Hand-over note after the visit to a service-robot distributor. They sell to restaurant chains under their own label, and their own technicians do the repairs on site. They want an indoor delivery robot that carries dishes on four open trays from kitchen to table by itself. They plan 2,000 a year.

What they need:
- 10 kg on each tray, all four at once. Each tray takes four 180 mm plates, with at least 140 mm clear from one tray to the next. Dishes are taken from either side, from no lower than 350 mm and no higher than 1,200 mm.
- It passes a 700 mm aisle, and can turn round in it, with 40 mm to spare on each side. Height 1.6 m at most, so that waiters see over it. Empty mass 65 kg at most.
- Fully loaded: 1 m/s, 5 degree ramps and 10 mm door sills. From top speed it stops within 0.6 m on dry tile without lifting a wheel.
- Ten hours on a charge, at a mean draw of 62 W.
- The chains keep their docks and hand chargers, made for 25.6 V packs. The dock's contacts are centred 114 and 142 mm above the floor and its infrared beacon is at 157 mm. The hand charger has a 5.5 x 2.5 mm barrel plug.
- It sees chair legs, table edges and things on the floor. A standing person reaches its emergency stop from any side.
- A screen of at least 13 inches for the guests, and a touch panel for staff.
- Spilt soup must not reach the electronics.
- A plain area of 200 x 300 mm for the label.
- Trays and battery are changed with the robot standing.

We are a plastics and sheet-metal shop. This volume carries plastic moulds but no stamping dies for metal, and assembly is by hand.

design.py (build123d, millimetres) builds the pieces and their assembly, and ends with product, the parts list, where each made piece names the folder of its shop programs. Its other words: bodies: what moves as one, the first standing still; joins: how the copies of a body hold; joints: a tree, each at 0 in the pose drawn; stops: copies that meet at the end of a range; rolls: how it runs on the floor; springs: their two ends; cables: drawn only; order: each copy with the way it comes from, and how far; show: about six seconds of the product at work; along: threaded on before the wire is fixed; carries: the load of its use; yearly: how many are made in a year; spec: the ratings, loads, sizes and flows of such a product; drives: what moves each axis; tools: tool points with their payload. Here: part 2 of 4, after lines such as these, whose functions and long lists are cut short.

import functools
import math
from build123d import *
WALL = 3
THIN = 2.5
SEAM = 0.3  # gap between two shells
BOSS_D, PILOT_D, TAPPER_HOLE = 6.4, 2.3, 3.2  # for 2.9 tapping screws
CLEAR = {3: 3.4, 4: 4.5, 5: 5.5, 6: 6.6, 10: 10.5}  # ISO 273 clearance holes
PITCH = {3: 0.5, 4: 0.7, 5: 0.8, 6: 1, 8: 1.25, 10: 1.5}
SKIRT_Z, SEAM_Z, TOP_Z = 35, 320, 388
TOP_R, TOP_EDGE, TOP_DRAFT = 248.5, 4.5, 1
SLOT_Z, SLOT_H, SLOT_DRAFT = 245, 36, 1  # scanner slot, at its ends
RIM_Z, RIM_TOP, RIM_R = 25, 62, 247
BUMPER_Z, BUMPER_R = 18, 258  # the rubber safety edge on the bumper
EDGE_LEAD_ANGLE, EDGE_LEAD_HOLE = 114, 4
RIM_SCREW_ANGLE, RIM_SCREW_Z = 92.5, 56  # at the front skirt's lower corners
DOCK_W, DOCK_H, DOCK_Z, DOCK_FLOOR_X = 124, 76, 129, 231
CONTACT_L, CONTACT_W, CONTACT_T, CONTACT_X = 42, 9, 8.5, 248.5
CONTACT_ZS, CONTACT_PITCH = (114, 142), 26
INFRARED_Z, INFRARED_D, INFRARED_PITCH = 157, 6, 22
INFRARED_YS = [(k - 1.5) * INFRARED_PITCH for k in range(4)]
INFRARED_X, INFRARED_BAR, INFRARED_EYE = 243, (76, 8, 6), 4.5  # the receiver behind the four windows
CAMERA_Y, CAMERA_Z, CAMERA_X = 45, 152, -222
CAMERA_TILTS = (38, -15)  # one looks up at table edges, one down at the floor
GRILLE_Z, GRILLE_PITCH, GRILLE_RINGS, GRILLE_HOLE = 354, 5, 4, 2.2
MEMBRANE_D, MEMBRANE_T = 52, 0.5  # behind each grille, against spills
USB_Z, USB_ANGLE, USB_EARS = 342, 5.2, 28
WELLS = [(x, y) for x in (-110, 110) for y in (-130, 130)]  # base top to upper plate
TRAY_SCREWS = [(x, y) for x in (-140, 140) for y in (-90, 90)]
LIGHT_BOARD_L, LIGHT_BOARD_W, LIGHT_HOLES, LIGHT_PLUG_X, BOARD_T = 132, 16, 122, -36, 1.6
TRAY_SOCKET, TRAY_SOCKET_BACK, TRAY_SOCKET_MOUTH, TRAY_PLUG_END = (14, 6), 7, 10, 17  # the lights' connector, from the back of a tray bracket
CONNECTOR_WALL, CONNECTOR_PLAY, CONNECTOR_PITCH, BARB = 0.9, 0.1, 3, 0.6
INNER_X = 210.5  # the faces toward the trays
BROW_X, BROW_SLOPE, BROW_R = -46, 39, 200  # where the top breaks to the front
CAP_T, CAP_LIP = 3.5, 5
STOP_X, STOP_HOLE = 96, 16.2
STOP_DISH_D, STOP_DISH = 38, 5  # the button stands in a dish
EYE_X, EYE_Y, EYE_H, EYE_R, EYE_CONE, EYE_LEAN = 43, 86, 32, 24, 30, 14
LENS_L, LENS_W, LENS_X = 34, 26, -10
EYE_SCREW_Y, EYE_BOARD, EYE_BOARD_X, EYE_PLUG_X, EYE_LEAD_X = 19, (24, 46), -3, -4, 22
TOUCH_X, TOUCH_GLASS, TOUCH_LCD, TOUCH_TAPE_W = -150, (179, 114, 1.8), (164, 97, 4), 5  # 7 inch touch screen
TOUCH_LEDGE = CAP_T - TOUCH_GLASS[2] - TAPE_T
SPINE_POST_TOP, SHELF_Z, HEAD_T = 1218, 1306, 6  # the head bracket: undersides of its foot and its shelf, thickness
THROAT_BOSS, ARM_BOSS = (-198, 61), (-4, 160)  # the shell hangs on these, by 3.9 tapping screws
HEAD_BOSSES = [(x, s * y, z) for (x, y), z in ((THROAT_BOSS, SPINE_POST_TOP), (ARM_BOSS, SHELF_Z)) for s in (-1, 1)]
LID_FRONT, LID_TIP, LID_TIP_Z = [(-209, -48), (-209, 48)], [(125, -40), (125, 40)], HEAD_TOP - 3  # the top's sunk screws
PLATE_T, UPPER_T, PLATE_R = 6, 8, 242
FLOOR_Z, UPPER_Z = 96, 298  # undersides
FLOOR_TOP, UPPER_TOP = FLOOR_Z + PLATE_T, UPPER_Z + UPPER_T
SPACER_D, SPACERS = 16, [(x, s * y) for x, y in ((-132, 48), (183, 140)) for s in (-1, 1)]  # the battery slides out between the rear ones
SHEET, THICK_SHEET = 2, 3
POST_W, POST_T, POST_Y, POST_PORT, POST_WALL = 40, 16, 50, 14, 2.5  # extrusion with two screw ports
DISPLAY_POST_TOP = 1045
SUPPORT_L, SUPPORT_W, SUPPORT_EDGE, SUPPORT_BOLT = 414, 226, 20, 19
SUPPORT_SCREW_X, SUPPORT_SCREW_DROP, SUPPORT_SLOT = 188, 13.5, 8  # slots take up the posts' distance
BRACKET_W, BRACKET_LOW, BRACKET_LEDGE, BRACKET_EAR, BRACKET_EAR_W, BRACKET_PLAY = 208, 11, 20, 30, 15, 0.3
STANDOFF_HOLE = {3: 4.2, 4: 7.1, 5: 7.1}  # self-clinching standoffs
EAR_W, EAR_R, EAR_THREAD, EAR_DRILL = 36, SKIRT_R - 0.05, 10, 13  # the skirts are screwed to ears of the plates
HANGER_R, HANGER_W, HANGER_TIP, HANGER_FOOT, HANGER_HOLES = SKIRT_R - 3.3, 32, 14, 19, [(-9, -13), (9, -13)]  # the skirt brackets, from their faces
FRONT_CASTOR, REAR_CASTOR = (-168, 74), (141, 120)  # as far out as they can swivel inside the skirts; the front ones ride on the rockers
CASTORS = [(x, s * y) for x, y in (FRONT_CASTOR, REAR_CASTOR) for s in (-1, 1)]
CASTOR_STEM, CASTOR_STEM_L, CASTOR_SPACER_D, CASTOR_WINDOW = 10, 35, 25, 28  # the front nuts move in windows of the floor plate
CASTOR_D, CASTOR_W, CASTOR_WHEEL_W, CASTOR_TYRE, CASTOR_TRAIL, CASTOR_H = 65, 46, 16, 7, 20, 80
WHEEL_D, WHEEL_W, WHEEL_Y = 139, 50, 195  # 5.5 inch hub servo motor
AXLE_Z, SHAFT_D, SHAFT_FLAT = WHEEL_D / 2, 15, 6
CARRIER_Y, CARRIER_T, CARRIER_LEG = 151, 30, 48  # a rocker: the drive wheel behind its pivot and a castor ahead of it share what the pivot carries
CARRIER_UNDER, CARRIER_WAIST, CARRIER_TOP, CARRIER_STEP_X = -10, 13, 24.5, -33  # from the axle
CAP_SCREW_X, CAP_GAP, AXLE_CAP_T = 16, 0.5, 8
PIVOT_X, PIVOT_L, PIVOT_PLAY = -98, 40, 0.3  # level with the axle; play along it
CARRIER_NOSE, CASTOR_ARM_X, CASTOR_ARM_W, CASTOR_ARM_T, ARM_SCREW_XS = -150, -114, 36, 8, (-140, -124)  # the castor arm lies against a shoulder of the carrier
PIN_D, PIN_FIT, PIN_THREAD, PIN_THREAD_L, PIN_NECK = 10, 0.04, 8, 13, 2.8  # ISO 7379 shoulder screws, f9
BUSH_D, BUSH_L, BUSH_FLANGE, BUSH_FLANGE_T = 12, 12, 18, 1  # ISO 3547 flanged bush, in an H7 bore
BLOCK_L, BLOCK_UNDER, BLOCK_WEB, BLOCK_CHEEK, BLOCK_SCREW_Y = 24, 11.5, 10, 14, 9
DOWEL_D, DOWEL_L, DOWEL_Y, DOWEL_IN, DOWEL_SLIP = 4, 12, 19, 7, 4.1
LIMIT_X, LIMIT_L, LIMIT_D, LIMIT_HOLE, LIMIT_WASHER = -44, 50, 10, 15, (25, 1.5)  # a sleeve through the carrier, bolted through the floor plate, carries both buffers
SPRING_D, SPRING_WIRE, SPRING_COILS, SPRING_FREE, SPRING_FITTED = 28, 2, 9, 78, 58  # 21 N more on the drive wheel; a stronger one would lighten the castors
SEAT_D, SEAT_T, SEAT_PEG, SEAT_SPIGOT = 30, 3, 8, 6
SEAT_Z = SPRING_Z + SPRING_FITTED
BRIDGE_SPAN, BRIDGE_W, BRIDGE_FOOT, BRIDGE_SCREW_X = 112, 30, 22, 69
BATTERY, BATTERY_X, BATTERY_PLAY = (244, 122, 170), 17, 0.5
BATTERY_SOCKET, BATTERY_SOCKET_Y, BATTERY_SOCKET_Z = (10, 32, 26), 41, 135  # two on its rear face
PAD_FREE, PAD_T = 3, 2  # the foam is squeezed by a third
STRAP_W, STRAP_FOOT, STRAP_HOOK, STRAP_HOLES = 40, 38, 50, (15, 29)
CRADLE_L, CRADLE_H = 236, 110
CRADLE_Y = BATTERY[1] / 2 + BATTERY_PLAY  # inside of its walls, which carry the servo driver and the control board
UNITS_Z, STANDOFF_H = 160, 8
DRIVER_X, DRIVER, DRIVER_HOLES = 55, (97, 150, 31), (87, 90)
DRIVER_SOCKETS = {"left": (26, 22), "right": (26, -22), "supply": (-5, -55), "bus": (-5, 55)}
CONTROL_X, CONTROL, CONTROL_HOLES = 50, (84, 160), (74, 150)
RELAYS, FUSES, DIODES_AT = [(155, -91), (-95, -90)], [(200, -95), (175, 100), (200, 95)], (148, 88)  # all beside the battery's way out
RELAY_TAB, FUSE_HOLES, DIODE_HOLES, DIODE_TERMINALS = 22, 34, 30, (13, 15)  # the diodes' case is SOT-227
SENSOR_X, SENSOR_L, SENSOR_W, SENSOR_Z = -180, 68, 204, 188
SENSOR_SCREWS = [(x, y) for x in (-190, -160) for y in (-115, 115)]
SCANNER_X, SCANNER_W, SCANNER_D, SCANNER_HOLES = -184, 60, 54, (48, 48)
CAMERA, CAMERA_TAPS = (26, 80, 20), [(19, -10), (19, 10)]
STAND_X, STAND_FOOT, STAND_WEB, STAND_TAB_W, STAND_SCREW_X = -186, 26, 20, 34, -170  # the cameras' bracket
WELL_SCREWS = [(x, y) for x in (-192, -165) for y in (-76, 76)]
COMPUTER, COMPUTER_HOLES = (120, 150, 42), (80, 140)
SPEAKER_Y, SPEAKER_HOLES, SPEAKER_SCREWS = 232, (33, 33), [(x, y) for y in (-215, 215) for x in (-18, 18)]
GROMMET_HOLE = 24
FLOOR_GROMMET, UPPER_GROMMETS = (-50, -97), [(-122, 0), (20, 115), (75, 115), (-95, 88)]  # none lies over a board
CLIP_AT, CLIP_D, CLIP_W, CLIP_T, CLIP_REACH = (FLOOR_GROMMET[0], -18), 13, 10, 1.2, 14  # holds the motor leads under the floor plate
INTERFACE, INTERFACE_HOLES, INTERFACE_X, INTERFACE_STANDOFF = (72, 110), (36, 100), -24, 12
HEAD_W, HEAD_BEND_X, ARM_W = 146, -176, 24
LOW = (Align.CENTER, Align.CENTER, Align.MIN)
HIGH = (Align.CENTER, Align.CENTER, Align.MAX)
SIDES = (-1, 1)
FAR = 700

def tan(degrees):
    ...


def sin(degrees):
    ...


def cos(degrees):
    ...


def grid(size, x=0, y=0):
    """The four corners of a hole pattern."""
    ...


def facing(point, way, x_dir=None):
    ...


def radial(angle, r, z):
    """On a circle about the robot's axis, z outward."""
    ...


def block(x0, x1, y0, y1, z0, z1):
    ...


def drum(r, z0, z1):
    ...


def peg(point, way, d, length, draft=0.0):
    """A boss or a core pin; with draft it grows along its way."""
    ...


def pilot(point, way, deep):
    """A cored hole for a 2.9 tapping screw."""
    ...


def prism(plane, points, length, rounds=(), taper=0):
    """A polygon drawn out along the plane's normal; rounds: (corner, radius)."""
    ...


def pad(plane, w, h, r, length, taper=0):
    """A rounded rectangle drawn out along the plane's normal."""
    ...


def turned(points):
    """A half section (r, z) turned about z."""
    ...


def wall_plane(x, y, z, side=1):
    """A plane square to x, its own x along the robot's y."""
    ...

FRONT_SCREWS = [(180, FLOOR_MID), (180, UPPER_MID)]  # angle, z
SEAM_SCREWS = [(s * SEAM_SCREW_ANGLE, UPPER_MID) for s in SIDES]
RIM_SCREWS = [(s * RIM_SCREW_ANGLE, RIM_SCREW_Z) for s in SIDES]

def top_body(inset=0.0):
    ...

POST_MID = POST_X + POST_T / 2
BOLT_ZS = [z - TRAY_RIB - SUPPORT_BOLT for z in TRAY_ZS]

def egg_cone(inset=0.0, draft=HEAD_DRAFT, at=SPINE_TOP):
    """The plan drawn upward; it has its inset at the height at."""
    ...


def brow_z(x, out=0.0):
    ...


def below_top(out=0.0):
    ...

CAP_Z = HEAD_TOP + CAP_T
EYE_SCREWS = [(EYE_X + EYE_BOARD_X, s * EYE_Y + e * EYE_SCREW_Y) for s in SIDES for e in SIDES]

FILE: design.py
def touch_opening(size, grow, low, high):
    """An upright opening round a plate that lies between low and high on the slope."""
    foot = Plane((TOUCH_X - (low + high) / 2 * sin(BROW_SLOPE), 0, brow_z(TOUCH_X) - 42))
    return pad(foot, size[1] * cos(BROW_SLOPE) + (high - low) * sin(BROW_SLOPE) + 2 * grow, size[0] + 2 * grow, 0.5 + grow, 95, -0.6)


def touch_pocket(grow=0.0):
    """The screen's glass lies in it from outside, so that a finger presses it onto the ledge."""
    return touch_opening(TOUCH_GLASS, 0.3 + grow, TOUCH_LEDGE, CAP_T) - below_top(TOUCH_LEDGE - grow)


LID_SCREWS = [(x, y, SPINE_POST_TOP + HEAD_T, CLEAR[4] + 0.7) for x, y in LID_FRONT] + [(x, y, LID_TIP_Z, TAPPER_HOLE + 0.6) for x, y in LID_TIP]


def lid_cup(x, y, z, grow=0.0):
    """Sinks a screw of the canopy's top; grown by its wall, it stands on z."""
    return peg((x, y, z + THIN - grow), (0, 0, 1), 8.6 + 2 * grow, 45, 1)


STOP_Z = CAP_Z - STOP_DISH


def stop_dish(grow=0.0):
    return peg((STOP_X, 0, STOP_Z - grow), (0, 0, 1), STOP_DISH_D + grow, 2 * STOP_DISH, 30)


def make_canopy_top():
    with BuildPart() as part:
        add(egg_cone(0.4) & below_top(CAP_T))
        add(below_top(), mode=Mode.SUBTRACT)
        add((egg_cone(WALL + 0.25) - egg_cone(WALL + 2.25)) & below_top(1) - below_top(-CAP_LIP))  # lip that locates it
        for x, y, z, hole in LID_SCREWS:
            add(lid_cup(x, y, z, THIN) & below_top(1))
            add([lid_cup(x, y, z), peg((x, y, z - 1), (0, 0, 1), hole, 5)], mode=Mode.SUBTRACT)
        add(stop_dish(CAP_T) & below_top(1))
        add(stop_dish(), mode=Mode.SUBTRACT)
        add(touch_pocket(THIN) & below_top(1))
        add(touch_pocket(), mode=Mode.SUBTRACT)
        add(touch_opening(TOUCH_LCD, 0.3, TOUCH_LEDGE - THIN, TOUCH_LEDGE), mode=Mode.SUBTRACT)
        with BuildSketch(Plane.XY.offset(CAP_Z)):
            with Locations((STOP_X, 0)):
                Circle(STOP_HOLE / 2)
            with Locations(*EYE_SCREWS):
                Circle(TAPPER_HOLE / 2)
            with Locations(*[(EYE_LEAD_X, s * EYE_Y) for s in SIDES]):  # the eyes' leads
                Circle(3.5)
        extrude(amount=-STOP_DISH - CAP_T, mode=Mode.SUBTRACT)
    return part.part


def eye_body(inset=0.0):
    """A leaning cone with a round tip; z = 0 is the canopy's top."""
    r, deep = EYE_R - inset, 30
    tangent = (r * cos(EYE_CONE), r * sin(EYE_CONE))
    with BuildPart() as part:
        with BuildSketch(Plane.XZ):
            with BuildLine():
                RadiusArc((0, r), tangent, r)
                Polyline(tangent, (tangent[0] + (deep + tangent[1]) * tan(EYE_CONE), -deep), (0, -deep), (0, r))
            make_face()
        revolve(axis=Axis.Z)
    return Pos(0, 0, EYE_H - EYE_R) * Rot(0, EYE_LEAN, 0) * part.part


def lens_prism(grow=0.0):
    return pad(Plane((LENS_X, 0, 0)), LENS_L + 2 * grow, LENS_W + 2 * grow, LENS_W / 2 + grow - 0.5, EYE_H + 5, 0.7)


def eye_seat():
    """The canopy, seen from an eye."""
    return Pos(-EYE_X, 0, -CAP_Z) * below_top(CAP_T)


def make_eye_dome():
    with BuildPart() as part:
        add(eye_body())
        add(eye_body(2), mode=Mode.SUBTRACT)
        add(eye_seat(), mode=Mode.SUBTRACT)
        add(block(part.part.bounding_box().max.X - 0.4, FAR, -FAR, FAR, -FAR, FAR), mode=Mode.SUBTRACT)  # a flat for the gate
        for s in SIDES:  # bosses that hold the board down
            add(peg((EYE_BOARD_X, s * EYE_SCREW_Y, BOARD_T), (0, 0, 1), BOSS_D - 0.8, EYE_H, 0.7) & eye_body(1))
            add(pilot((EYE_BOARD_X, s * EYE_SCREW_Y, BOARD_T), (0, 0, 1), EYE_H) & eye_body(1.7), mode=Mode.SUBTRACT)
        add(lens_prism(), mode=Mode.SUBTRACT)
    return part.part


def make_eye_lens():
    with BuildPart() as part:
        add((eye_body(-0.6) - eye_body(3.2)) & lens_prism(2))
        add(eye_body(-2) - eye_body(2) - lens_prism(-0.15), mode=Mode.SUBTRACT)  # leaves the flange that is glued in
    return part.part


# ================================================================ Chassis and frame

STRAP_X = BATTERY[0] / 2 + BATTERY_PLAY
STRAP_SCREWS = [(BATTERY_X + s * (STRAP_X + x), 0) for s in SIDES for x in STRAP_HOLES]
UNIT_SCREWS = [(x + RELAY_TAB, y) for x, y in RELAYS] + [(x, y + s * FUSE_HOLES / 2) for x, y in FUSES for s in SIDES] + [(DIODES_AT[0], DIODES_AT[1] + s * DIODE_HOLES / 2) for s in SIDES]
BRIDGE_SCREWS = [(x, y) for y in (-CARRIER_Y, CARRIER_Y) for x in (-BRIDGE_SCREW_X, BRIDGE_SCREW_X)]
BLOCK_SCREWS, DOWELS = ([(PIVOT_X, s * CARRIER_Y + e * y) for s in SIDES for e in SIDES] for y in (BLOCK_SCREW_Y, DOWEL_Y))
LIMITS = [(LIMIT_X, s * CARRIER_Y) for s in SIDES]
STAND_SCREWS = [(STAND_SCREW_X, s * CAMERA_Y) for s in SIDES]
CLIP_SCREW = (CLIP_AT[0] - CLIP_REACH, CLIP_AT[1])
POST_SCREWS = [(a * POST_MID, b * POST_Y + e * POST_PORT) for a in SIDES for b in SIDES for e in SIDES]
HANGERS = [Rot(0, 0, angle - 90) * Pos(0, HANGER_R, FLOOR_Z) for angle, _ in RIM_SCREWS]
HANGER_SCREWS = [tuple((at * Pos(*hole)).position)[:2] for at in HANGERS for hole in HANGER_HOLES]
FLOOR_TAPS = {5: STRAP_SCREWS + BRIDGE_SCREWS, 4: UNIT_SCREWS + SENSOR_SCREWS + STAND_SCREWS + HANGER_SCREWS + [CLIP_SCREW]}
UPPER_TAPS = {4: WELLS + grid(COMPUTER_HOLES) + SPEAKER_SCREWS}
DOCK_FLAT_X = DOCK_FLOOR_X - THIN
FLOOR_EDGE_TAPS = [radial(FRONT_SCREWS[0][0], EAR_R, PLATE_T / 2), radial(0, DOCK_FLAT_X, PLATE_T / 2)]
UPPER_EDGE_TAPS = [radial(angle, EAR_R, UPPER_T / 2) for angle, _ in FRONT_SCREWS[1:] + SEAM_SCREWS]
TAP_DEEP, DRILL_DEEP = 19, 24  # M6 in the ends of posts


def tapped(point, way, d=6, thread=TAP_DEEP, deep=DRILL_DEEP, angle=118):
    """A blind thread with its tap drill; deep is to the drill's point."""
    r = (d - PITCH[d]) / 2
    return facing(point, way) * turned([(0, 0), (d / 2, 0), (d / 2, thread), (r, thread), (r, deep - r / tan(angle / 2)), (0, deep)])


def edge_taps(places):
    return [tapped(at.position, -Plane(at).z_dir, 3, EAR_THREAD, EAR_DRILL) for at in places]


def plate_outline():
    """A disc with an ear at the front and one behind each seam of the skirts."""
    with BuildSketch() as outline:
        Rectangle(EAR_W, FAR)
        Rectangle(FAR, EAR_W, align=(Align.MAX, Align.CENTER))
        Circle(EAR_R, mode=Mode.INTERSECT)
        Circle(PLATE_R)
    return outline.sketch


def make_floor_plate():
    with BuildPart() as part:
        with BuildSketch():
            add(plate_outline())
            with Locations((DOCK_FLAT_X, 0)):
                Rectangle(FAR, FAR, align=(Align.MIN, Align.CENTER), mode=Mode.SUBTRACT)
            for s in SIDES:  # wheel and carrier
                with Locations((0, s * WHEEL_Y)):
                    RectangleRounded(WHEEL_D + 10, WHEEL_W + 7, 6, mode=Mode.SUBTRACT)
                with Locations((0, s * (CARRIER_Y + 8))):
                    RectangleRounded(CARRIER_LEG + 12, CARRIER_T + 24, 4, mode=Mode.SUBTRACT)
            with PolarLocations(PLATE_R, 1, EDGE_LEAD_ANGLE):  # the safety edge's lead comes up here
                RectangleRounded(28, 14, 5, mode=Mode.SUBTRACT)
            for d, spots in ((CLEAR[6], SPACERS + BLOCK_SCREWS + LIMITS), (DOWEL_SLIP, DOWELS), (CASTOR_WINDOW, CASTORS[:2]), (CLEAR[CASTOR_STEM], CASTORS[2:]),
                             (GROMMET_HOLE, [FLOOR_GROMMET]), *FLOOR_TAPS.items()):
                with Locations(*spots):
                    Circle(d / 2, mode=Mode.SUBTRACT)
        extrude(amount=PLATE_T)
        add(edge_taps(FLOOR_EDGE_TAPS), mode=Mode.SUBTRACT)
    return part.part


def make_upper_plate():
    with BuildPart() as part:
        with BuildSketch():
            add(plate_outline())
            for d, spots in ((CLEAR[6], SPACERS + POST_SCREWS), (GROMMET_HOLE, UPPER_GROMMETS), *UPPER_TAPS.items()):
                with Locations(*spots):
                    Circle(d / 2, mode=Mode.SUBTRACT)
        extrude(amount=UPPER_T)
        add(edge_taps(UPPER_EDGE_TAPS), mode=Mode.SUBTRACT)
    return part.part


SPACER_L = UPPER_Z - FLOOR_TOP


def make_spacer_post():
    with BuildPart() as part:
        Cylinder(SPACER_D / 2, SPACER_L, align=LOW)
        chamfer(part.edges().filter_by(GeomType.CIRCLE), 0.5)
        add([tapped((0, 0, 0), (0, 0, 1)), tapped((0, 0, SPACER_L), (0, 0, -1))], mode=Mode.SUBTRACT)
    return part.part


def make_spring_seat():
    """It lies on z = 0; its peg locates it, and its spigot the spring."""
    peg_r, spigot, top = SEAT_PEG / 2 - 0.1, SPRING_D / 2 - SPRING_WIRE - 0.3, SEAT_T + SEAT_SPIGOT
    with BuildPart() as part:
        add(turned([(1.5, -THICK_SHEET), (peg_r - 0.2, -THICK_SHEET), (peg_r, 0), (SEAT_D / 2, 0), (SEAT_D / 2 - 0.1, SEAT_T), (spigot, SEAT_T),
                    (spigot - 0.6, top), (spigot - 2.2, top), (spigot - 2.4, SEAT_T), (1.6, SEAT_T)]))
    return part.part


def make_spring():
    with BuildPart() as part:
        Cylinder(SPRING_D / 2, SPRING_FITTED, align=LOW)
        Hole(SPRING_D / 2 - SPRING_WIRE)
    return part.part


LEG_END = CAP_GAP - SHAFT_FLAT
CARRIER_PAD, CARRIER_FILLET, SEAT_PLAY, PEG_DEEP, LEAD_IN = CASTOR_H - AXLE_Z, 7, 0.06, 6, 0.8


def carrier_outline():
    """The arm's side view, with the shaft's seat open downward."""
    leg, step = CARRIER_LEG / 2, CARRIER_STEP_X + LEG_END - CARRIER_UNDER
    corners = [((CARRIER_NOSE, CARRIER_UNDER), 3), ((CARRIER_STEP_X, CARRIER_UNDER), 2), ((step, LEG_END), CARRIER_FILLET), ((leg, LEG_END), 1),
               ((leg, CARRIER_TOP), 2), ((-leg, CARRIER_TOP), 2), ((-leg, CARRIER_WAIST), CARRIER_FILLET), ((CARRIER_NOSE, CARRIER_WAIST), 2)]
    with BuildSketch() as outline:
        Polygon(*(point for point, _ in corners), align=None)
        for point, radius in corners:
            fillet(outline.vertices().sort_by_distance((*point, 0))[0], radius)
        with Locations((0, -5)):
            SlotCenterToCenter(10, SHAFT_D + SEAT_PLAY, rotation=90, mode=Mode.SUBTRACT)
    return outline.sketch


def drilled_hole(point, d, deep):
    """A blind hole from above; deep is to the point of a 140 degree drill."""
    return Pos(*point) * turned([(0, 0), (d / 2, 0), (d / 2, d / 2 / tan(70) - deep), (0, -deep)])


def make_wheel_carrier():
    """A rocker, about the wheel's axle, which lies along y. The castor arm is screwed onto its nose."""
    r, half = BUSH_D / 2, CARRIER_T / 2
    with BuildPart() as part:
        with BuildSketch(Plane.XZ):
            add(carrier_outline())
        extrude(amount=half, both=True)
        bore = turned([(0, -half), (r + LEAD_IN, -half), (r, LEAD_IN - half), (r, half - LEAD_IN), (r + LEAD_IN, half), (0, half)])
        add(facing((PIVOT_X, 0, 0), (0, 1, 0)) * bore, mode=Mode.SUBTRACT)
        with Locations((LIMIT_X, 0, CARRIER_WAIST)):
            Hole(LIMIT_HOLE / 2)
        add(block(CARRIER_NOSE, CASTOR_ARM_X, -half, half, CARRIER_PAD, CARRIER_TOP), mode=Mode.SUBTRACT)
        with Locations(*[(x, 0, CARRIER_PAD) for x in ARM_SCREW_XS]):
            Hole(CLEAR[6] / 2)
        add(drilled_hole((0, 0, CARRIER_TOP), SEAT_PEG, PEG_DEEP), mode=Mode.SUBTRACT)
        add([tapped((s * CAP_SCREW_X, 0, LEG_END), (0, 0, 1), angle=140) for s in SIDES], mode=Mode.SUBTRACT)
    return part.part


def make_castor_arm():
    """It reaches in from a carrier's nose, at y = 0, to a front castor. The left one is the right one turned over."""
    half, x, y = CASTOR_ARM_W / 2, FRONT_CASTOR[0], FRONT_CASTOR[1] - CARRIER_Y
    corners = [((CASTOR_ARM_X, CARRIER_T / 2), 3), ((CARRIER_NOSE, CARRIER_T / 2), 3), ((x - half, y + half), 30), ((x - half, y - half), 16), ((x + half, y - half), 16), ((CASTOR_ARM_X, -CARRIER_T / 2), 10)]
    with BuildPart() as part:
        with BuildSketch() as outline:
            Polygon(*(point for point, _ in corners), align=None)
            for point, radius in corners:
                fillet(outline.vertices().sort_by_distance((*point, 0))[0], radius)
            with Locations((x, y)):
                Circle(CLEAR[CASTOR_STEM] / 2, mode=Mode.SUBTRACT)
            with Locations(*[(screw_x, 0) for screw_x in ARM_SCREW_XS]):
                Circle(3, mode=Mode.SUBTRACT)  # M6
        extrude(amount=CASTOR_ARM_T)
    return part.part


FORK = CARRIER_T / 2 + BUSH_FLANGE_T + PIVOT_PLAY / 2  # half the gap between the cheeks
BLOCK_TOP, BLOCK_IN, BLOCK_OUT, BLOCK_CORNER = FLOOR_Z - AXLE_Z, -FORK - BLOCK_CHEEK, PIVOT_L - FORK - 0.1, 2
DOWEL_DEEP, FORK_LEAD_IN = DOWEL_IN + 3, 0.5


def block_outline():
    with BuildSketch() as outline:
        with Locations((0, (BLOCK_IN + BLOCK_OUT) / 2)):
            RectangleRounded(BLOCK_L, BLOCK_OUT - BLOCK_IN, BLOCK_CORNER)
    return outline.sketch


def lead_in(point, way, d, wide=FORK_LEAD_IN):
    return facing(point, way) * turned([(0, 0), (d / 2 + wide, 0), (0, d / 2 + wide)])


def make_pivot_block():
    """A fork about the arm's pivot, +y outboard. It is dowelled under the floor plate, which sets the wheel's toe."""
    with BuildPart() as part:
        with BuildSketch(Plane.XY.offset(-BLOCK_UNDER)):
            add(block_outline())
        extrude(amount=BLOCK_UNDER + BLOCK_TOP)
        add(block(-BLOCK_L, BLOCK_L, -FORK, FORK, -BLOCK_UNDER, BLOCK_TOP - BLOCK_WEB), mode=Mode.SUBTRACT)
        chamfer(part.edges().filter_by(Axis.X).group_by(Axis.Z)[0].sort_by(Axis.Y)[1:3], FORK_LEAD_IN)
        add([peg((0, 0, 0), (0, 1, 0), PIN_D, PIVOT_L), peg((0, 0, 0), (0, -1, 0), PIN_THREAD, PIVOT_L), lead_in((0, BLOCK_OUT, 0), (0, -1, 0), PIN_D)], mode=Mode.SUBTRACT)
        for s in SIDES:
            dowel = (0, s * DOWEL_Y, BLOCK_TOP)
            add([peg((0, s * BLOCK_SCREW_Y, BLOCK_TOP), (0, 0, -1), 6, BLOCK_WEB), drilled_hole(dowel, DOWEL_D, DOWEL_DEEP), lead_in(dowel, (0, 0, -1), DOWEL_D)], mode=Mode.SUBTRACT)
    return part.part


def make_axle_cap():
    with BuildPart() as part:
        with BuildSketch():
            RectangleRounded(CARRIER_LEG + 4, CARRIER_T - 4, 3)
            with GridLocations(2 * CAP_SCREW_X, 0, 2, 1):
                Circle(CLEAR[6] / 2, mode=Mode.SUBTRACT)
        extrude(amount=AXLE_CAP_T)
    return part.part


POST_VOID = (POST_T - 2 * POST_WALL, 17)
POST_CORNER, POST_ACCESS = 1.5, 9.5
POST_HOLES = [z - UPPER_TOP for z in BOLT_ZS]


def post(top, ends):
    """6063 extrusion; its -x face looks at the trays."""
    length = top - UPPER_TOP
    with BuildPart() as part:
        with BuildSketch():
            RectangleRounded(POST_T, POST_W, POST_CORNER)
            RectangleRounded(*POST_VOID, 1, mode=Mode.SUBTRACT)
            with GridLocations(0, 2 * POST_PORT, 1, 2):
                Circle(2.5, mode=Mode.SUBTRACT)
        extrude(amount=length)
        for z, way in ((0, 1), (length, -1))[:ends]:
            add([peg((0, s * POST_PORT, z), (0, 0, way), 6, TAP_DEEP) for s in SIDES], mode=Mode.SUBTRACT)
        for z in POST_HOLES:
            add([peg((0, 0, z), (-1, 0, 0), CLEAR[5], POST_T), peg((0, 0, z), (1, 0, 0), POST_ACCESS, POST_T)], mode=Mode.SUBTRACT)
    return part.part


def make_spine_post():
    return post(SPINE_POST_TOP, 2)


def make_display_post():
    return post(DISPLAY_POST_TOP, 1)


def folded(plane, line, width, t=SHEET):
    """Sheet bent along a middle line, at an inside radius of one thickness; it lies half its width to each side of the plane."""
    ways = [(Vector(b) - Vector(a)).normalized() for a, b in zip(line, line[1:])]
    normals = [Vector(-w.Y, w.X) for w in ways]
    mitres = [normals[0], *((a + b) / (1 + a.dot(b)) for a, b in zip(normals, normals[1:])), normals[-1]]
    left, right = ([tuple(Vector(p) + m * (s * t / 2))[:2] for p, m in zip(line, mitres)] for s in (1, -1))
    turns = [a.cross(b).Z > 0 for a, b in zip(ways, ways[1:])]
    rounds = [(k, t if turn else 2 * t) for k, turn in enumerate(turns, 1)] + [(2 * len(line) - 1 - k, 2 * t if turn else t) for k, turn in enumerate(turns, 1)]
    return prism(plane.offset(-width / 2), left + right[::-1], width, rounds)


def top_hat(plane, span, high, foot, width, sheet=SHEET):
    """Outside sizes; its feet stand on z = 0."""
    half, t = span / 2 - sheet / 2, sheet / 2
    return folded(plane, [(-span / 2 - foot, t), (-half, t), (-half, high - t), (half, high - t), (half, t), (span / 2 + foot, t)], width, sheet)


def channel(plane, span, deep, width):
    """Outside sizes; its web lies under z = 0, and the legs hang down."""
    half, t = span / 2 - SHEET / 2, SHEET / 2
    return folded(plane, [(-half, -deep), (-half, -t), (half, -t), (half, -deep)], width)


def upright_holes(spots, d, z0, z1):
    return [peg((x, y, z0 - 1), (0, 0, 1), d, z1 - z0 + 2) for x, y in spots]


CLINCH = {3: (4.2, 6.3, 1.5), 4: (5.4, 7.9, 2)}  # self-clinching nuts: hole, body, height
BRIDGE_H = SEAT_Z + SEAT_T + THICK_SHEET - FLOOR_TOP


def make_spring_bridge():
    """Stands on the floor plate and takes the top of a suspension spring."""
    with BuildPart() as part:
        add(top_hat(Plane.XZ, BRIDGE_SPAN, BRIDGE_H, BRIDGE_FOOT, BRIDGE_W, THICK_SHEET))
        add(upright_holes([(s * BRIDGE_SCREW_X, 0) for s in SIDES], CLEAR[5], 0, THICK_SHEET), mode=Mode.SUBTRACT)
        add(upright_holes([(0, 0)], SEAT_PEG, BRIDGE_H - THICK_SHEET, BRIDGE_H), mode=Mode.SUBTRACT)
    return part.part


def make_skirt_bracket():
    """It hangs under the floor plate, z = 0; bumper and front skirt are screwed to its face, y = 0."""
    t, nut_z = SHEET / 2, RIM_SCREW_Z - FLOOR_Z
    tip_z = nut_z - HANGER_TIP / 2
    half = [(HANGER_W / 2, 0), (HANGER_W / 2, -12), (HANGER_TIP / 2, nut_z + HANGER_TIP / 2), (HANGER_TIP / 2, tip_z)]
    with BuildPart() as part:
        add(folded(Plane.YZ, [(-HANGER_FOOT, -t), (-t, -t), (-t, tip_z)], HANGER_W))
        add(prism(Plane.XZ, half + [(-x, z) for x, z in half[::-1]], HANGER_FOOT, [(3, 3), (4, 3)]), mode=Mode.INTERSECT)
        add(upright_holes(HANGER_HOLES, CLEAR[4], -SHEET, 0) + [peg((0, 0, nut_z), (0, -1, 0), CLINCH[3][0], SHEET)], mode=Mode.SUBTRACT)
    return part.part


def make_tray_support():
    """It is laid on the ledges of two brackets and screwed to their ears from the sides."""
    with BuildPart() as part:
        add(channel(Plane.YZ, SUPPORT_W, SUPPORT_EDGE, SUPPORT_L))
        add(upright_holes(TRAY_SCREWS, TAPPER_HOLE + 0.8, -SHEET, 0) + upright_holes([(-75, 0), (75, 0)], 90, -SHEET, 0), mode=Mode.SUBTRACT)
        with BuildSketch(Plane.XZ):
            with Locations(*[(s * SUPPORT_SCREW_X, -SUPPORT_SCREW_DROP) for s in SIDES]):
                SlotOverall(SUPPORT_SLOT, CLEAR[4] + 0.5)
        extrude(amount=SUPPORT_W, both=True, mode=Mode.SUBTRACT)
    return part.part


BRACKET_HALF = SUPPORT_W / 2 - SHEET - BRACKET_PLAY  # over its ears
BRACKET_NUT = (SUPPORT_BOLT - SUPPORT_SCREW_DROP, INNER_X - SUPPORT_SCREW_X)


def make_tray_bracket():
    """Its back lies on an upright's cover at z = 0; y is up, from its two bolts."""
    t = SHEET / 2
    ledge, ear = SUPPORT_BOLT - SHEET - t, BRACKET_HALF - t
    with BuildPart() as part:
        add(folded(Plane.YZ, [(-BRACKET_LOW, t), (ledge, t), (ledge, BRACKET_LEDGE)], BRACKET_W))
        add(folded(Plane.XZ.offset(-BRACKET_NUT[0]), [(-ear, BRACKET_EAR), (-ear, t), (ear, t), (ear, BRACKET_EAR)], BRACKET_EAR_W))
        add(upright_holes([(s * POST_Y, 0) for s in SIDES], STANDOFF_HOLE[5], 0, SHEET), mode=Mode.SUBTRACT)
        add(pad(Plane.XY, *(v + 3 * CONNECTOR_PLAY for v in TRAY_SOCKET), 0.5, SHEET), mode=Mode.SUBTRACT)  # the tray socket snaps in here
        add(peg((-SUPPORT_W / 2, *BRACKET_NUT), (1, 0, 0), CLINCH[4][0], SUPPORT_W), mode=Mode.SUBTRACT)
    return part.part


STRAP_H = BATTERY[2] + PAD_T + THICK_SHEET


def cradle_wall(side, x, out=0.0):
    """On the inside of a wall of the battery cradle: z outward, x up."""
    return facing((x, side * (CRADLE_Y + out), UNITS_Z), (0, side, 0), (0, 0, 1))


CRADLE_PLACE = Pos(BATTERY_X, 0, FLOOR_TOP)
DRIVER_STANDOFFS = [cradle_wall(-1, DRIVER_X) * Pos(*at) for at in grid(DRIVER_HOLES)]
CONTROL_STANDOFFS = [cradle_wall(1, CONTROL_X) * Pos(*at) for at in grid(CONTROL_HOLES)]


def make_battery_cradle():
    """A trough in which the battery slides out to the rear."""
    half = CRADLE_Y + SHEET / 2
    with BuildPart() as part:
        add(folded(Plane.YZ, [(-half, CRADLE_H), (-half, SHEET / 2), (half, SHEET / 2), (half, CRADLE_H)], CRADLE_L))
        add(pad(Plane.XY, 2 * (STRAP_X + STRAP_FOOT), STRAP_W, 3, SHEET))
        add(upright_holes([(x - BATTERY_X, y) for x, y in STRAP_SCREWS], CLEAR[5], 0, SHEET), mode=Mode.SUBTRACT)
        for d, places in ((4, DRIVER_STANDOFFS), (3, CONTROL_STANDOFFS)):
            add([CRADLE_PLACE.inverse() * at * drum(STANDOFF_HOLE[d] / 2, -1, SHEET + 1) for at in places], mode=Mode.SUBTRACT)
    return part.part


def make_battery_strap():
    """It stands against an end of the battery, at x = 0, and hooks over its top."""
    t = THICK_SHEET / 2
    with BuildPart() as part:
        add(folded(Plane.XZ, [(STRAP_FOOT, t), (t, t), (t, STRAP_H - t), (-STRAP_HOOK, STRAP_H - t)], STRAP_W, THICK_SHEET))
        add(upright_holes([(x, 0) for x in STRAP_HOLES], CLEAR[5], 0, THICK_SHEET), mode=Mode.SUBTRACT)
    return part.part


SENSOR_H = SENSOR_Z - FLOOR_TOP
SENSOR_TAPS = [(x - SENSOR_X, y) for x, y in grid(SCANNER_HOLES, SCANNER_X) + WELL_SCREWS]


def make_sensor_bracket():
    deck = (SENSOR_H - THICK_SHEET, SENSOR_H)
    with BuildPart() as part:
        add(top_hat(Plane.YZ, SENSOR_W, SENSOR_H, 22, SENSOR_L, THICK_SHEET))
        add(upright_holes([(x - SENSOR_X, y) for x, y in SENSOR_SCREWS], CLEAR[4], 0, THICK_SHEET), mode=Mode.SUBTRACT)
        add(upright_holes(SENSOR_TAPS, 3, *deck), mode=Mode.SUBTRACT)
        add(Pos(-SENSOR_X, 0, 0) * drum(PLATE_R, 0, SENSOR_H), mode=Mode.INTERSECT)  # its feet end with the floor plate
    return part.part


CAMERA_DROP = CAMERA[2] / 2 + 2  # from its mounting face to its lenses
CAMERAS = [Pos(CAMERA_X, s * CAMERA_Y, CAMERA_Z) * Rot(0, tilt, 0) * Pos(0, 0, CAMERA_DROP) for s, tilt in zip(SIDES, CAMERA_TILTS)]


def make_camera_bracket():
    """Stands on z = 0; each camera hangs under a tab that is bent to its tilt."""
    t = SHEET / 2
    foot = [(STAND_X + STAND_FOOT, t), (STAND_X, t), (STAND_X, STAND_WEB)]
    with BuildPart() as part:
        add(folded(Plane.XZ, foot, 2 * CAMERA_Y + STAND_TAB_W))
        for camera, tilt in zip(CAMERAS, CAMERA_TILTS):
            seat = Pos(0, 0, -FLOOR_TOP) * camera
            tip = (seat * Pos(CAMERA_TAPS[0][0] - 7, 0, t)).position
            add(folded(Plane.XZ.offset(-tip.Y), [foot[-1], (STAND_X, tip.Z - (STAND_X - tip.X) * tan(tilt)), (tip.X, tip.Z)], STAND_TAB_W))
            add([seat * hole for hole in upright_holes(CAMERA_TAPS, CLEAR[3], 0, SHEET)], mode=Mode.SUBTRACT)
        add(upright_holes(STAND_SCREWS, CLEAR[4], 0, SHEET), mode=Mode.SUBTRACT)
    return part.part


SPEAKER_H = GRILLE_Z - UPPER_TOP
SPEAKER_TAPS = grid(SPEAKER_HOLES, 0, SPEAKER_H)

def make_speaker_bracket():
    """Its face is y = 0 and looks to +y."""
    t = THICK_SHEET / 2
    with BuildPart() as part:
        add(folded(Plane.YZ, [(-26, t), (-t, t), (-t, SPEAKER_H + 25)], 54, THICK_SHEET))
        add(upright_holes([(x, y - SPEAKER_Y) for x, y in SPEAKER_SCREWS if y > 0], CLEAR[4], 0, THICK_SHEET), mode=Mode.SUBTRACT)
        add([peg((x, 1, z), (0, -1, 0), 3, 5) for x, z in SPEAKER_TAPS] + [peg((0, 1, SPEAKER_H), (0, -1, 0), 37, 5)], mode=Mode.SUBTRACT)
    return part.part


HEAD_RISE = SHELF_Z - SPINE_POST_TOP
HEAD_SCREWS = [p for p in POST_SCREWS if p[0] < 0]


def make_head_bracket():
    """z = 0 lies on the spine posts. It rises beside the canopy's front, and its arms reach the shell's side walls."""
    t, foot = HEAD_T / 2, -POST_MID - 10
    with BuildPart() as part:
        add(folded(Plane.XZ, [(foot, t), (HEAD_BEND_X, t), (HEAD_BEND_X + HEAD_RISE / tan(BROW_SLOPE), HEAD_RISE + t), (ARM_BOSS[0], HEAD_RISE + t)], HEAD_W, HEAD_T))
        add(pad(Plane((ARM_BOSS[0], 0, HEAD_RISE)), ARM_W, 2 * ARM_BOSS[1] + 18, 8, HEAD_T))
        fillet([e for e in part.edges().filter_by(Axis.Z) if abs(e.center().X - ARM_BOSS[0] + ARM_W / 2) < 0.1 and abs(e.center().Y) < HEAD_W / 2 + 1], 10)
        add(upright_holes(HEAD_SCREWS, CLEAR[6], 0, HEAD_T) + upright_holes(LID_FRONT, 4, 0, HEAD_T), mode=Mode.SUBTRACT)
        add(pad(Plane((foot, 0, -1)), 40, 48, 5, HEAD_T + 2), mode=Mode.SUBTRACT)  # the cables come up here
        add([peg((x, y, z - SPINE_POST_TOP), (0, 0, 1), 5.2, HEAD_T) for x, y, z in HEAD_BOSSES], mode=Mode.SUBTRACT)
        add(upright_holes(grid(INTERFACE_HOLES, INTERFACE_X), STANDOFF_HOLE[3], HEAD_RISE, HEAD_RISE + HEAD_T), mode=Mode.SUBTRACT)
    return part.part


CONTACT_EDGE, CONTACT_THREAD, CONTACT_DRILL = 1.5, 6.3, 7.2


def make_charging_contact():
    with BuildPart() as part:
        with BuildSketch():
            SlotOverall(CONTACT_L, CONTACT_W)
        extrude(amount=CONTACT_T)
        chamfer(part.edges().group_by(Axis.Z)[-1], CONTACT_EDGE)
        add([tapped((s * CONTACT_PITCH / 2, 0, 0), (0, 0, 1), 3, CONTACT_THREAD, CONTACT_DRILL, 180) for s in SIDES], mode=Mode.SUBTRACT)
    return part.part


# ================================================================ Bought parts


def screw(d, length, head, high, socket, tip=None, top=None):
    """The head bears on z = 0; socket: across the flats of its hexagon, or 0 for a cross recess."""
    lead, end = (0.12 * d, 0.38 * d) if tip is None else (tip, 0.1 * d)
    crown = [(head / 2, 0.9 * high), (0.45 * head, high)] if top is None else [(head / 2, top[0] * high), (0.45 * head, top[1] * high), (top[2] * head, high)]
    with BuildPart() as part:
        add(turned([(0, -length), (end, -length), (d / 2, lead - length), (d / 2, 0), (head / 2, 0), *crown, (0, high)]))
        with BuildSketch(Plane.XY.offset(high)):
            if socket:
                RegularPolygon(socket / 2, 6, major_radius=False)
            else:
                Rectangle(0.5 * head, 0.12 * head)
                Rectangle(0.12 * head, 0.5 * head)
        extrude(amount=-0.55 * high, mode=Mode.SUBTRACT)
    return part.part


@functools.cache
def make_cap_screw(d, length):  # ISO 4762
    return screw(d, length, {4: 7, 5: 8.5, 6: 10}[d], d, d - 1)


@functools.cache
def make_button_screw(d, length):  # ISO 7380
    return screw(d, length, {3: 5.7, 4: 7.6}[d], 0.55 * d, {3: 2, 4: 2.5}[d], top=(0.15, 0.4, 0.24))


@functools.cache
def make_tapping_screw(length, d=2.9):  # pan head
    return screw(d, length, 1.9 * d, 0.83 * d, 0, 0.8 * d, (0.55, 0.8, 0.33))


def ring(outer, bore, z0, z1):
    with BuildPart() as part:
        add(drum(outer / 2, z0, z1))
        add(drum(bore / 2, z0, z1), mode=Mode.SUBTRACT)
    return part.part


def make_shoulder_screw(length):  # ISO 7379; its shoulder seats on z = 0
    r, neck, end = (PIN_D - PIN_FIT) / 2, 3.1, PIN_THREAD / 2
    with BuildPart() as part:
        add(turned([(0, -PIN_THREAD_L), (end - 0.8, -PIN_THREAD_L), (end, 0.8 - PIN_THREAD_L), (end, -PIN_NECK), (neck, -PIN_NECK), (neck, 0), (r, 0),
                    (r, length), (8, length), (8, length + 6.4), (7.4, length + 7), (0, length + 7)]))
        with BuildSketch(Plane.XY.offset(length + 7)):
            RegularPolygon(2.5, 6, major_radius=False)
        extrude(amount=-4.2, mode=Mode.SUBTRACT)
    return part.part


def make_dowel():  # ISO 2338
    with BuildPart() as part:
        Cylinder(DOWEL_D / 2, DOWEL_L, align=LOW)
        chamfer(part.edges().filter_by(GeomType.CIRCLE), 0.4)
    return part.part


@functools.cache
def make_lock_nut(d):  # ISO 7040
    flats, hexagon, high = {6: (10, 5.2, 7), 10: (16, 8.4, 11.4)}[d]
    with BuildPart() as part:
        with BuildSketch():
            RegularPolygon(flats / 2, 6, major_radius=False)
        extrude(amount=hexagon)
        add(turned([(0, hexagon), (0.47 * flats, hexagon), (0.4 * flats, high), (0, high)]))
        Hole(d / 2)
    return part.part


def make_clinch_nut(d):
    shank, body, high = CLINCH[d]
    with BuildPart() as part:
        add(turned([(d / 2, -0.9), (shank / 2, -0.9), (shank / 2, 0), (body / 2, 0), (body / 2, high), (d / 2, high)]))
    return part.part


def make_bush():  # ISO 3547, the flange's underside on z = 0
    r, low = PIN_D / 2, BUSH_FLANGE_T - BUSH_L
    with BuildPart() as part:
        add(turned([(r + 0.2, low), (BUSH_D / 2 - 0.3, low), (BUSH_D / 2, low + 0.6), (BUSH_D / 2, 0), (BUSH_FLANGE / 2, 0), (BUSH_FLANGE / 2, BUSH_FLANGE_T), (r + 0.4, BUSH_FLANGE_T), (r, BUSH_FLANGE_T - 0.4), (r, low + 0.2)]))
    return part.part


def make_safety_edge():  # a hollow rubber lip; the contact strip in it is not drawn
    back, wall = RIM_R + 0.8, 1.5
    with BuildPart() as part:
        with BuildSketch(Plane.XZ) as section:
            Polygon((back, BUMPER_Z), (BUMPER_R, BUMPER_Z), (BUMPER_R, SKIRT_Z), (back - 0.2, SKIRT_Z), align=None)
            fillet(section.vertices().group_by(Axis.X)[-1], 6)
            with Locations(((back + BUMPER_R) / 2, (BUMPER_Z + SKIRT_Z) / 2)):
                SlotOverall(SKIRT_Z - BUMPER_Z - 3 * wall, BUMPER_R - back - 2 * wall, rotation=90, mode=Mode.SUBTRACT)
        revolve(axis=Axis.Z)
        add(block(-SEAM, -FAR, -FAR, FAR, 0, FAR), mode=Mode.INTERSECT)
    return part.part


def make_grommet(hole, panel):
    """The panel lies under z = 0."""
    r, lip = hole / 2, 2
    with BuildPart() as part:
        add(turned([(r - lip, lip), (r + lip, lip), (r + lip, 0), (r, 0), (r, -panel), (r + lip, -panel), (r + lip, -panel - lip), (r - lip, -panel - lip)]))
        fillet([e for e in part.edges().filter_by(GeomType.CIRCLE) if e.radius > r + 1], 0.8)
        fillet([e for e in part.edges().filter_by(GeomType.CIRCLE) if e.radius < r - 1], 0.4)
    return part.part


CLIP_LEGS = 2 * CLIP_T + 0.2


def make_cable_clip():
    """A nylon P-clip on z = 0; the cables run along y, its screw is at +x."""
    r = CLIP_D / 2 + CLIP_T
    with BuildPart() as part:
        add(peg((0, -CLIP_W / 2, r), (0, 1, 0), 2 * r, CLIP_W))
        add(block(0, CLIP_REACH + 5, -CLIP_W / 2, CLIP_W / 2, 0, CLIP_LEGS))
        add([peg((0, -CLIP_W / 2, r), (0, 1, 0), CLIP_D, CLIP_W), block(0, FAR, -CLIP_W, CLIP_W, CLIP_T, CLIP_T + 0.2), *upright_holes([(CLIP_REACH, 0)], 4.4, 0, CLIP_LEGS)], mode=Mode.SUBTRACT)
    return part.part


# Hub servo motor: about its axle, z outward, 0 in the middle of the tread; the shaft's flat looks to +x
SHOULDER_AT = CARRIER_Y + CARRIER_T / 2 - WHEEL_Y
SHAFT_END = SHOULDER_AT - CARRIER_T - 2
BEARING_D, BEARING_W, BEARING_ATS = 32, 9, (-24.5, 12.5)  # 6002-2RS
STACK_D, STACK, MAGNET_T, HUB_D = 98, (-13.5, 11.5), 3, 114
AIR_GAP, HUB_FLANGE, BEARING_LIP = 0.6, 2, 2
MAGNET_R, HUB_HALF = STACK_D / 2 + AIR_GAP, WHEEL_W / 2 - 0.5
YOKE_R = MAGNET_R + MAGNET_T


def make_hub_stator():
    with BuildPart() as part:
        add(drum(SHAFT_D / 2, SHAFT_END, BEARING_ATS[1] + BEARING_W))
        add(block(SHAFT_FLAT, SHAFT_D, -SHAFT_D, SHAFT_D, SHAFT_END, SHOULDER_AT), mode=Mode.SUBTRACT)
        add(drum(10, SHOULDER_AT, BEARING_ATS[0]))
        add(drum(10, BEARING_ATS[0] + BEARING_W, BEARING_ATS[1]))
        with BuildSketch(Plane.XY.offset(STACK[0])):  # 18 wound teeth
            Circle(STACK_D / 2)
            with PolarLocations(STACK_D / 2 - 8, 18):
                Rectangle(18, 2.5, mode=Mode.SUBTRACT)
        extrude(amount=STACK[1] - STACK[0])
        add(drum(3.5, SHAFT_END, SHAFT_END + 20), mode=Mode.SUBTRACT)  # the lead leaves here
    return part.part


def make_hub_rotor():
    """The steel rim, which closes the magnets' flux."""
    return ring(HUB_D, 2 * YOKE_R, HUB_FLANGE - HUB_HALF, HUB_HALF - HUB_FLANGE)


def make_hub_inner_cover():  # the screws of both covers are not drawn
    """Its spigot centres it in the rim; its lip behind the bearing keeps the wheel on the shaft."""
    r, seat, face = HUB_D / 2, BEARING_D / 2, -HUB_HALF
    lip, nose = seat - BEARING_LIP, BEARING_ATS[0] - BEARING_LIP
    with BuildPart() as part:
        add(turned([(seat, BEARING_ATS[0]), (lip, BEARING_ATS[0]), (lip, nose), (seat + 4, nose), (seat + 6, face), (r, face), (r, face + HUB_FLANGE), (YOKE_R, face + HUB_FLANGE),
                    (YOKE_R, face + 4), (seat + 4, face + 4), (seat + 4, face + 8), (seat, face + 8)]))
    return part.part


def make_hub_outer_cover():
    r, seat, face = HUB_D / 2, BEARING_D / 2, HUB_HALF
    lip, mouth, floor = seat - BEARING_LIP, BEARING_ATS[1] + 1, BEARING_ATS[1] + BEARING_W
    with BuildPart() as part:
        add(turned([(YOKE_R, face - HUB_FLANGE), (r, face - HUB_FLANGE), (r, face), (r - 8, face), (r - 10, face - 2), (seat + 6, face - 2), (seat + 4, face + 1), (0, face + 1), (0, face - 2),
                    (lip, face - 2), (lip, floor), (seat, floor), (seat, mouth), (seat + 4, mouth), (seat + 5, face - 6), (YOKE_R, face - 6)]))
    return part.part


def make_hub_magnets():
    with BuildPart() as part:
        add(ring(2 * YOKE_R, 2 * MAGNET_R, *STACK))
        with PolarLocations(MAGNET_R, 20):  # ten pole pairs
            Box(2 * MAGNET_T - 2, 1.5, WHEEL_W, mode=Mode.SUBTRACT)
    return part.part


def make_tyre():
    with BuildPart() as part:
        add(ring(WHEEL_D, HUB_D, -WHEEL_W / 2, WHEEL_W / 2))
        fillet(part.edges().filter_by(GeomType.CIRCLE).sort_by(SortBy.RADIUS)[-2:], 8)
        for z in (-7, 7):
            add(ring(WHEEL_D + 2, WHEEL_D - 3, z - 1, z + 1), mode=Mode.SUBTRACT)
    return part.part


def make_hub_encoder():
    return ring(76, 20, STACK[0] - BOARD_T, STACK[0])


# Twin-wheel castor: its collar's top is z = 0, the wheels trail to +x
CASTOR_AXLE = (CASTOR_TRAIL, 0, CASTOR_D / 2 - CASTOR_H)
CASTOR_COLLAR, CASTOR_SEAT, CASTOR_PIN, CASTOR_PIN_L = 19, 5, 10, 17
CASTOR_HEAD_D, CASTOR_HEAD_H, CASTOR_STUB = 36, 14, 8  # its ball bearings are not drawn
CASTOR_TREAD = (CASTOR_W / 2 - CASTOR_WHEEL_W, CASTOR_W / 2)


def axle_drum(y0, y1, d):
    return peg((CASTOR_TRAIL, y0, CASTOR_AXLE[2]), (0, y1 - y0, 0), d, abs(y1 - y0))


def make_castor_mount():
    with BuildPart() as part:
        Cylinder(CASTOR_STEM / 2, CASTOR_STEM_L, align=LOW)
        chamfer(part.edges().sort_by(Axis.Z)[-1], 1)
        with BuildSketch():
            RegularPolygon(CASTOR_COLLAR / 2, 6, major_radius=False)
        extrude(amount=-CASTOR_SEAT)
        Cylinder(CASTOR_PIN / 2, CASTOR_PIN_L, align=HIGH)
    return part.part


def make_castor_hood():
    gap, top, (x, _, z) = CASTOR_TREAD[0] - 0.3, -CASTOR_SEAT - 0.2, CASTOR_AXLE
    with BuildPart() as part:
        with Locations((0, 0, top)):
            Cylinder(CASTOR_HEAD_D / 2, CASTOR_HEAD_H, align=HIGH)
        fillet(part.edges().filter_by(GeomType.CIRCLE), 1.5)
        add(prism(Plane.XZ.offset(-gap), [(-14, top - 2), (14, top - 2), (x + 14, z), (x - 14, z), (-14, top - CASTOR_HEAD_H)], 2 * gap))
        add(axle_drum(-gap, gap, CASTOR_D * 0.4))
        add(axle_drum(4 - CASTOR_W / 2, CASTOR_W / 2 - 4, CASTOR_STUB))
        add(drum(CASTOR_PIN / 2 + 0.1, -CASTOR_PIN_L - 0.2, 0), mode=Mode.SUBTRACT)
    return part.part


def make_castor_wheel():
    """The one on the +y side."""
    outer = CASTOR_TREAD[1]
    with BuildPart() as part:
        add(axle_drum(*CASTOR_TREAD, CASTOR_D - 2 * CASTOR_TYRE))
        add(axle_drum(outer - 5, outer, CASTOR_D * 0.68) - axle_drum(0, outer, CASTOR_D * 0.36), mode=Mode.SUBTRACT)
        add(axle_drum(0, outer - 3.9, CASTOR_STUB + 0.2), mode=Mode.SUBTRACT)
    return part.part


def make_castor_tyre():
    with BuildPart() as part:
        add(axle_drum(*CASTOR_TREAD, CASTOR_D))
        fillet(part.edges().filter_by(GeomType.CIRCLE), 4)
        add(axle_drum(*CASTOR_TREAD, CASTOR_D - 2 * CASTOR_TYRE), mode=Mode.SUBTRACT)
    return part.part


def make_battery():
    with BuildPart() as part:
        Box(*BATTERY, align=LOW)
        fillet(part.edges(), 4)
        with Locations(*[((BATTERY[0] + BATTERY_SOCKET[0]) / 2, s * BATTERY_SOCKET_Y, BATTERY_SOCKET_Z) for s in SIDES]):  # keyed sockets: traction; logic, charge and CAN
            Box(*BATTERY_SOCKET)
    return part.part


def make_battery_pad():
    return pad(Plane.XY, STRAP_HOOK - 10, STRAP_W - 4, 2, PAD_FREE)


def flanged_box(size, holes, body, fins=0):
    """A cased unit on a 3 mm base plate with four M4 holes."""
    with BuildPart() as part:
        add(pad(Plane.XY, size[0], size[1], 4, 3))
        add(pad(Plane.XY, *body, 3, size[2]))
        add(upright_holes(grid(holes), CLEAR[4], 0, 3), mode=Mode.SUBTRACT)
        if fins:
            with Locations((0, 0, size[2])):
                with GridLocations(0, 8, 1, fins):
                    Box(size[0], 5, 16, mode=Mode.SUBTRACT)
    return part.part


def make_servo_driver():
    with BuildPart() as part:
        add(flanged_box(DRIVER, DRIVER_HOLES, (DRIVER[0] - 22, DRIVER[1])))
        with Locations(*[(x, y, DRIVER[2]) for x, y in DRIVER_SOCKETS.values()]):
            Box(14, 24, 4, align=LOW)
    return part.part


def make_navigation_computer():
    return flanged_box(COMPUTER, COMPUTER_HOLES, (COMPUTER[0], COMPUTER[1] - 22), 15)


RELAY = (30, 30, 38)


def make_relay(contacts=(8,)):
    with BuildPart() as part:
        add(pad(Plane.XY, *RELAY[:2], 2, RELAY[2]))
        add(pad(Plane((RELAY_TAB - 3, 0, 0)), 18, 14, 3, 3))
        add(upright_holes([(RELAY_TAB, 0)], CLEAR[4], 0, 3), mode=Mode.SUBTRACT)
        with Locations(*[(x, s * y, RELAY[2]) for x, ys in ((-8, (8,)), (8, contacts)) for y in ys for s in SIDES]):  # 6.3 mm blades: the coil's, the contacts'
            Box(6.3, 0.8, 9, align=LOW)
    return part.part


def make_fuse_holder():
    with BuildPart() as part:
        add(pad(Plane.XY, 16, FUSE_HOLES + 10, 3, 3))
        add(pad(Plane.XY, 16, FUSE_HOLES - 10, 2, 30))
        add(upright_holes([(0, s * FUSE_HOLES / 2) for s in SIDES], CLEAR[4], 0, 3), mode=Mode.SUBTRACT)
    return part.part


DIODE_H = 12


def make_charge_diodes():
    with BuildPart() as part:
        add(pad(Plane.XY, 25, DIODE_HOLES + 8, 4, 3))
        add(pad(Plane.XY, 25, DIODE_HOLES - 8, 2, DIODE_H - 2))
        with Locations((0, 0, DIODE_H)):
            with GridLocations(*DIODE_TERMINALS, 2, 2):
                Box(8, 6, 2, align=HIGH)
        add(upright_holes([(0, s * DIODE_HOLES / 2) for s in SIDES], CLEAR[4], 0, 3), mode=Mode.SUBTRACT)
    return part.part


def make_scanner():
    r, plane = SCANNER_D / 2, SLOT_Z - SENSOR_Z
    with BuildPart() as part:
        add(pad(Plane.XY, SCANNER_W, SCANNER_W, 5, 4))
        add(turned([(0, 0), (r, 0), (r, plane - 14), (r - 1.5, plane - 13), (r - 3, plane + 14), (r - 6, plane + 17), (0, plane + 17)]))
        add(upright_holes(grid(SCANNER_HOLES), CLEAR[3], 0, 4), mode=Mode.SUBTRACT)
    return part.part


def make_depth_camera():
    """Its front is x = 0 and looks to -x; it hangs from z = 0."""
    with BuildPart() as part:
        add(pad(wall_plane(0, 0, -CAMERA_DROP), CAMERA[1], CAMERA[2], 5, CAMERA[0]))
        add([peg((x, y, 0), (0, 0, -1), 8, 3) for x, y in CAMERA_TAPS])
        add([peg((0, y, -CAMERA_DROP), (1, 0, 0), 9, 1) for y in (-24, 0, 24)], mode=Mode.SUBTRACT)
        add([peg((x, y, 0), (0, 0, -1), 3, 6) for x, y in CAMERA_TAPS], mode=Mode.SUBTRACT)
    return part.part


def make_speaker():
    with BuildPart() as part:
        add(pad(Plane.XY, 40, 40, 3, 1))
        add(turned([(0, -18), (14, -18), (15, -16), (15, -8), (17, -8), (18, 0), (18, 2), (15, 2), (6, -3), (0, -1.5)]))
        add(turned([(0, -1.5), (6, -3), (15, 2), (0, 2)]), mode=Mode.SUBTRACT)
        add(upright_holes(grid(SPEAKER_HOLES), 3.2, 0, 1), mode=Mode.SUBTRACT)
    return part.part


def make_grille_membrane():
    """The one on the +y side, against the inside of the base top's wall; its ring of adhesive is drawn as one with it."""
    with BuildPart() as part:
        add((top_body(WALL) - top_body(WALL + MEMBRANE_T)) & peg((0, TOP_R - 15, GRILLE_Z), (0, 1, 0), MEMBRANE_D, 20))
    return part.part


def make_usb_socket():
    """z outward; its soft ears lie against the inside of the wall."""
    with BuildPart() as part:
        add(pad(Plane.XY.offset(-5), USB_EARS + 8, 9, 4, 5))
        add(pad(Plane.XY.offset(-30), 18, 11, 2, 30))
        add(peg((0, -10, WALL - TOP_R + 0.44), (0, 1, 0), 2 * (TOP_R - WALL - 0.5), 20), mode=Mode.INTERSECT)
        add(block(-6.25, 6.25, -2.55, 2.55, -9, 1) - block(-5.5, 5.5, 0, 1.9, -9, -1), mode=Mode.SUBTRACT)  # USB type A
        add(upright_holes([(s * USB_EARS / 2, 0) for s in SIDES], 3, -5, 0), mode=Mode.SUBTRACT)
    return part.part


def make_infrared_receiver():
    with BuildPart() as part:
        add(pad(Plane.XY.offset(-INFRARED_BAR[2]), *INFRARED_BAR[:2], 1, INFRARED_BAR[2]))
        with Locations(*[(y, 0) for y in INFRARED_YS]):
            Cylinder(INFRARED_D / 2, INFRARED_EYE, align=LOW)
        chamfer(part.edges().group_by(Axis.Z)[-1], 0.5)
    return part.part


def connector_nose(play, z0, z1):
    """The plug's nose, or the socket's mouth for it; a groove off the middle keys them."""
    w, h = (v - 2 * (CONNECTOR_WALL + play) for v in TRAY_SOCKET)
    return pad(Plane.XY.offset(z0), w, h, 0.5, z1 - z0) - block(CONNECTOR_PITCH - 0.5 - play, CONNECTOR_PITCH + 0.5 + play, h / 2 - 0.8, h, z0, z1)


CATCH_Z = TRAY_SOCKET_MOUTH - 3.5


def make_tray_socket():
    """Its flange lies behind a tray bracket, at z = 0, and two barbs hold it from the front. The catch for the plug's latch is underneath."""
    (w, h), grip = TRAY_SOCKET, SHEET + 2 * CONNECTOR_PLAY
    with BuildPart() as part:
        add(pad(Plane.XY.offset(-TRAY_SOCKET_BACK), w, h, 0.6, TRAY_SOCKET_BACK + TRAY_SOCKET_MOUTH))
        add(pad(Plane.XY.offset(-1.5), w + 3, h + 3, 1, 1.5))
        add([prism(Plane.XZ.offset(-1.5), [(s * w / 2, grip), (s * (w / 2 + BARB), grip), (s * w / 2, grip + 4)], 3) for s in SIDES])
        add(prism(Plane.YZ.offset(-1.5), [(-h / 2, CATCH_Z), (-h / 2 - BARB, CATCH_Z), (-h / 2, CATCH_Z + 3)], 3))
        add(connector_nose(0, SHEET, TRAY_SOCKET_MOUTH), mode=Mode.SUBTRACT)
    return part.part


def make_tray_plug():
    """As it sits in the socket; a thumb on the latch's tail frees it."""
    (w, h), hook = TRAY_SOCKET, CATCH_Z - CONNECTOR_PLAY
    arm = -h / 2 - BARB - CONNECTOR_PLAY
    latch = [(-h / 2, TRAY_PLUG_END - 4), (arm, TRAY_PLUG_END - 4), (arm, hook), (arm + BARB, hook), (arm, hook - 2), (arm - 1, hook - 2), (arm - 1, TRAY_PLUG_END - 2),
             (arm - 2.5, TRAY_PLUG_END + 3), (arm - 1.5, TRAY_PLUG_END + 3), (arm, TRAY_PLUG_END - 2.5), (-h / 2, TRAY_PLUG_END - 2.5)]
    with BuildPart() as part:
        add(connector_nose(CONNECTOR_PLAY, SHEET + CONNECTOR_PLAY, TRAY_SOCKET_MOUTH))
        add(pad(Plane.XY.offset(TRAY_SOCKET_MOUTH), w, h, 0.6, TRAY_PLUG_END - TRAY_SOCKET_MOUTH))
        add(prism(Plane.YZ.offset(-2), latch, 4))
    return part.part


def make_ring_terminal():
    with BuildPart() as part:
        add(ring(6.5, 3.2, 0, 0.8))
        add(block(-1.5, 1.5, 2.5, 8, 0, 0.8))
        add(peg((0, 7.5, 0), (0, 0, 1), 4.5, 9))
    return part.part
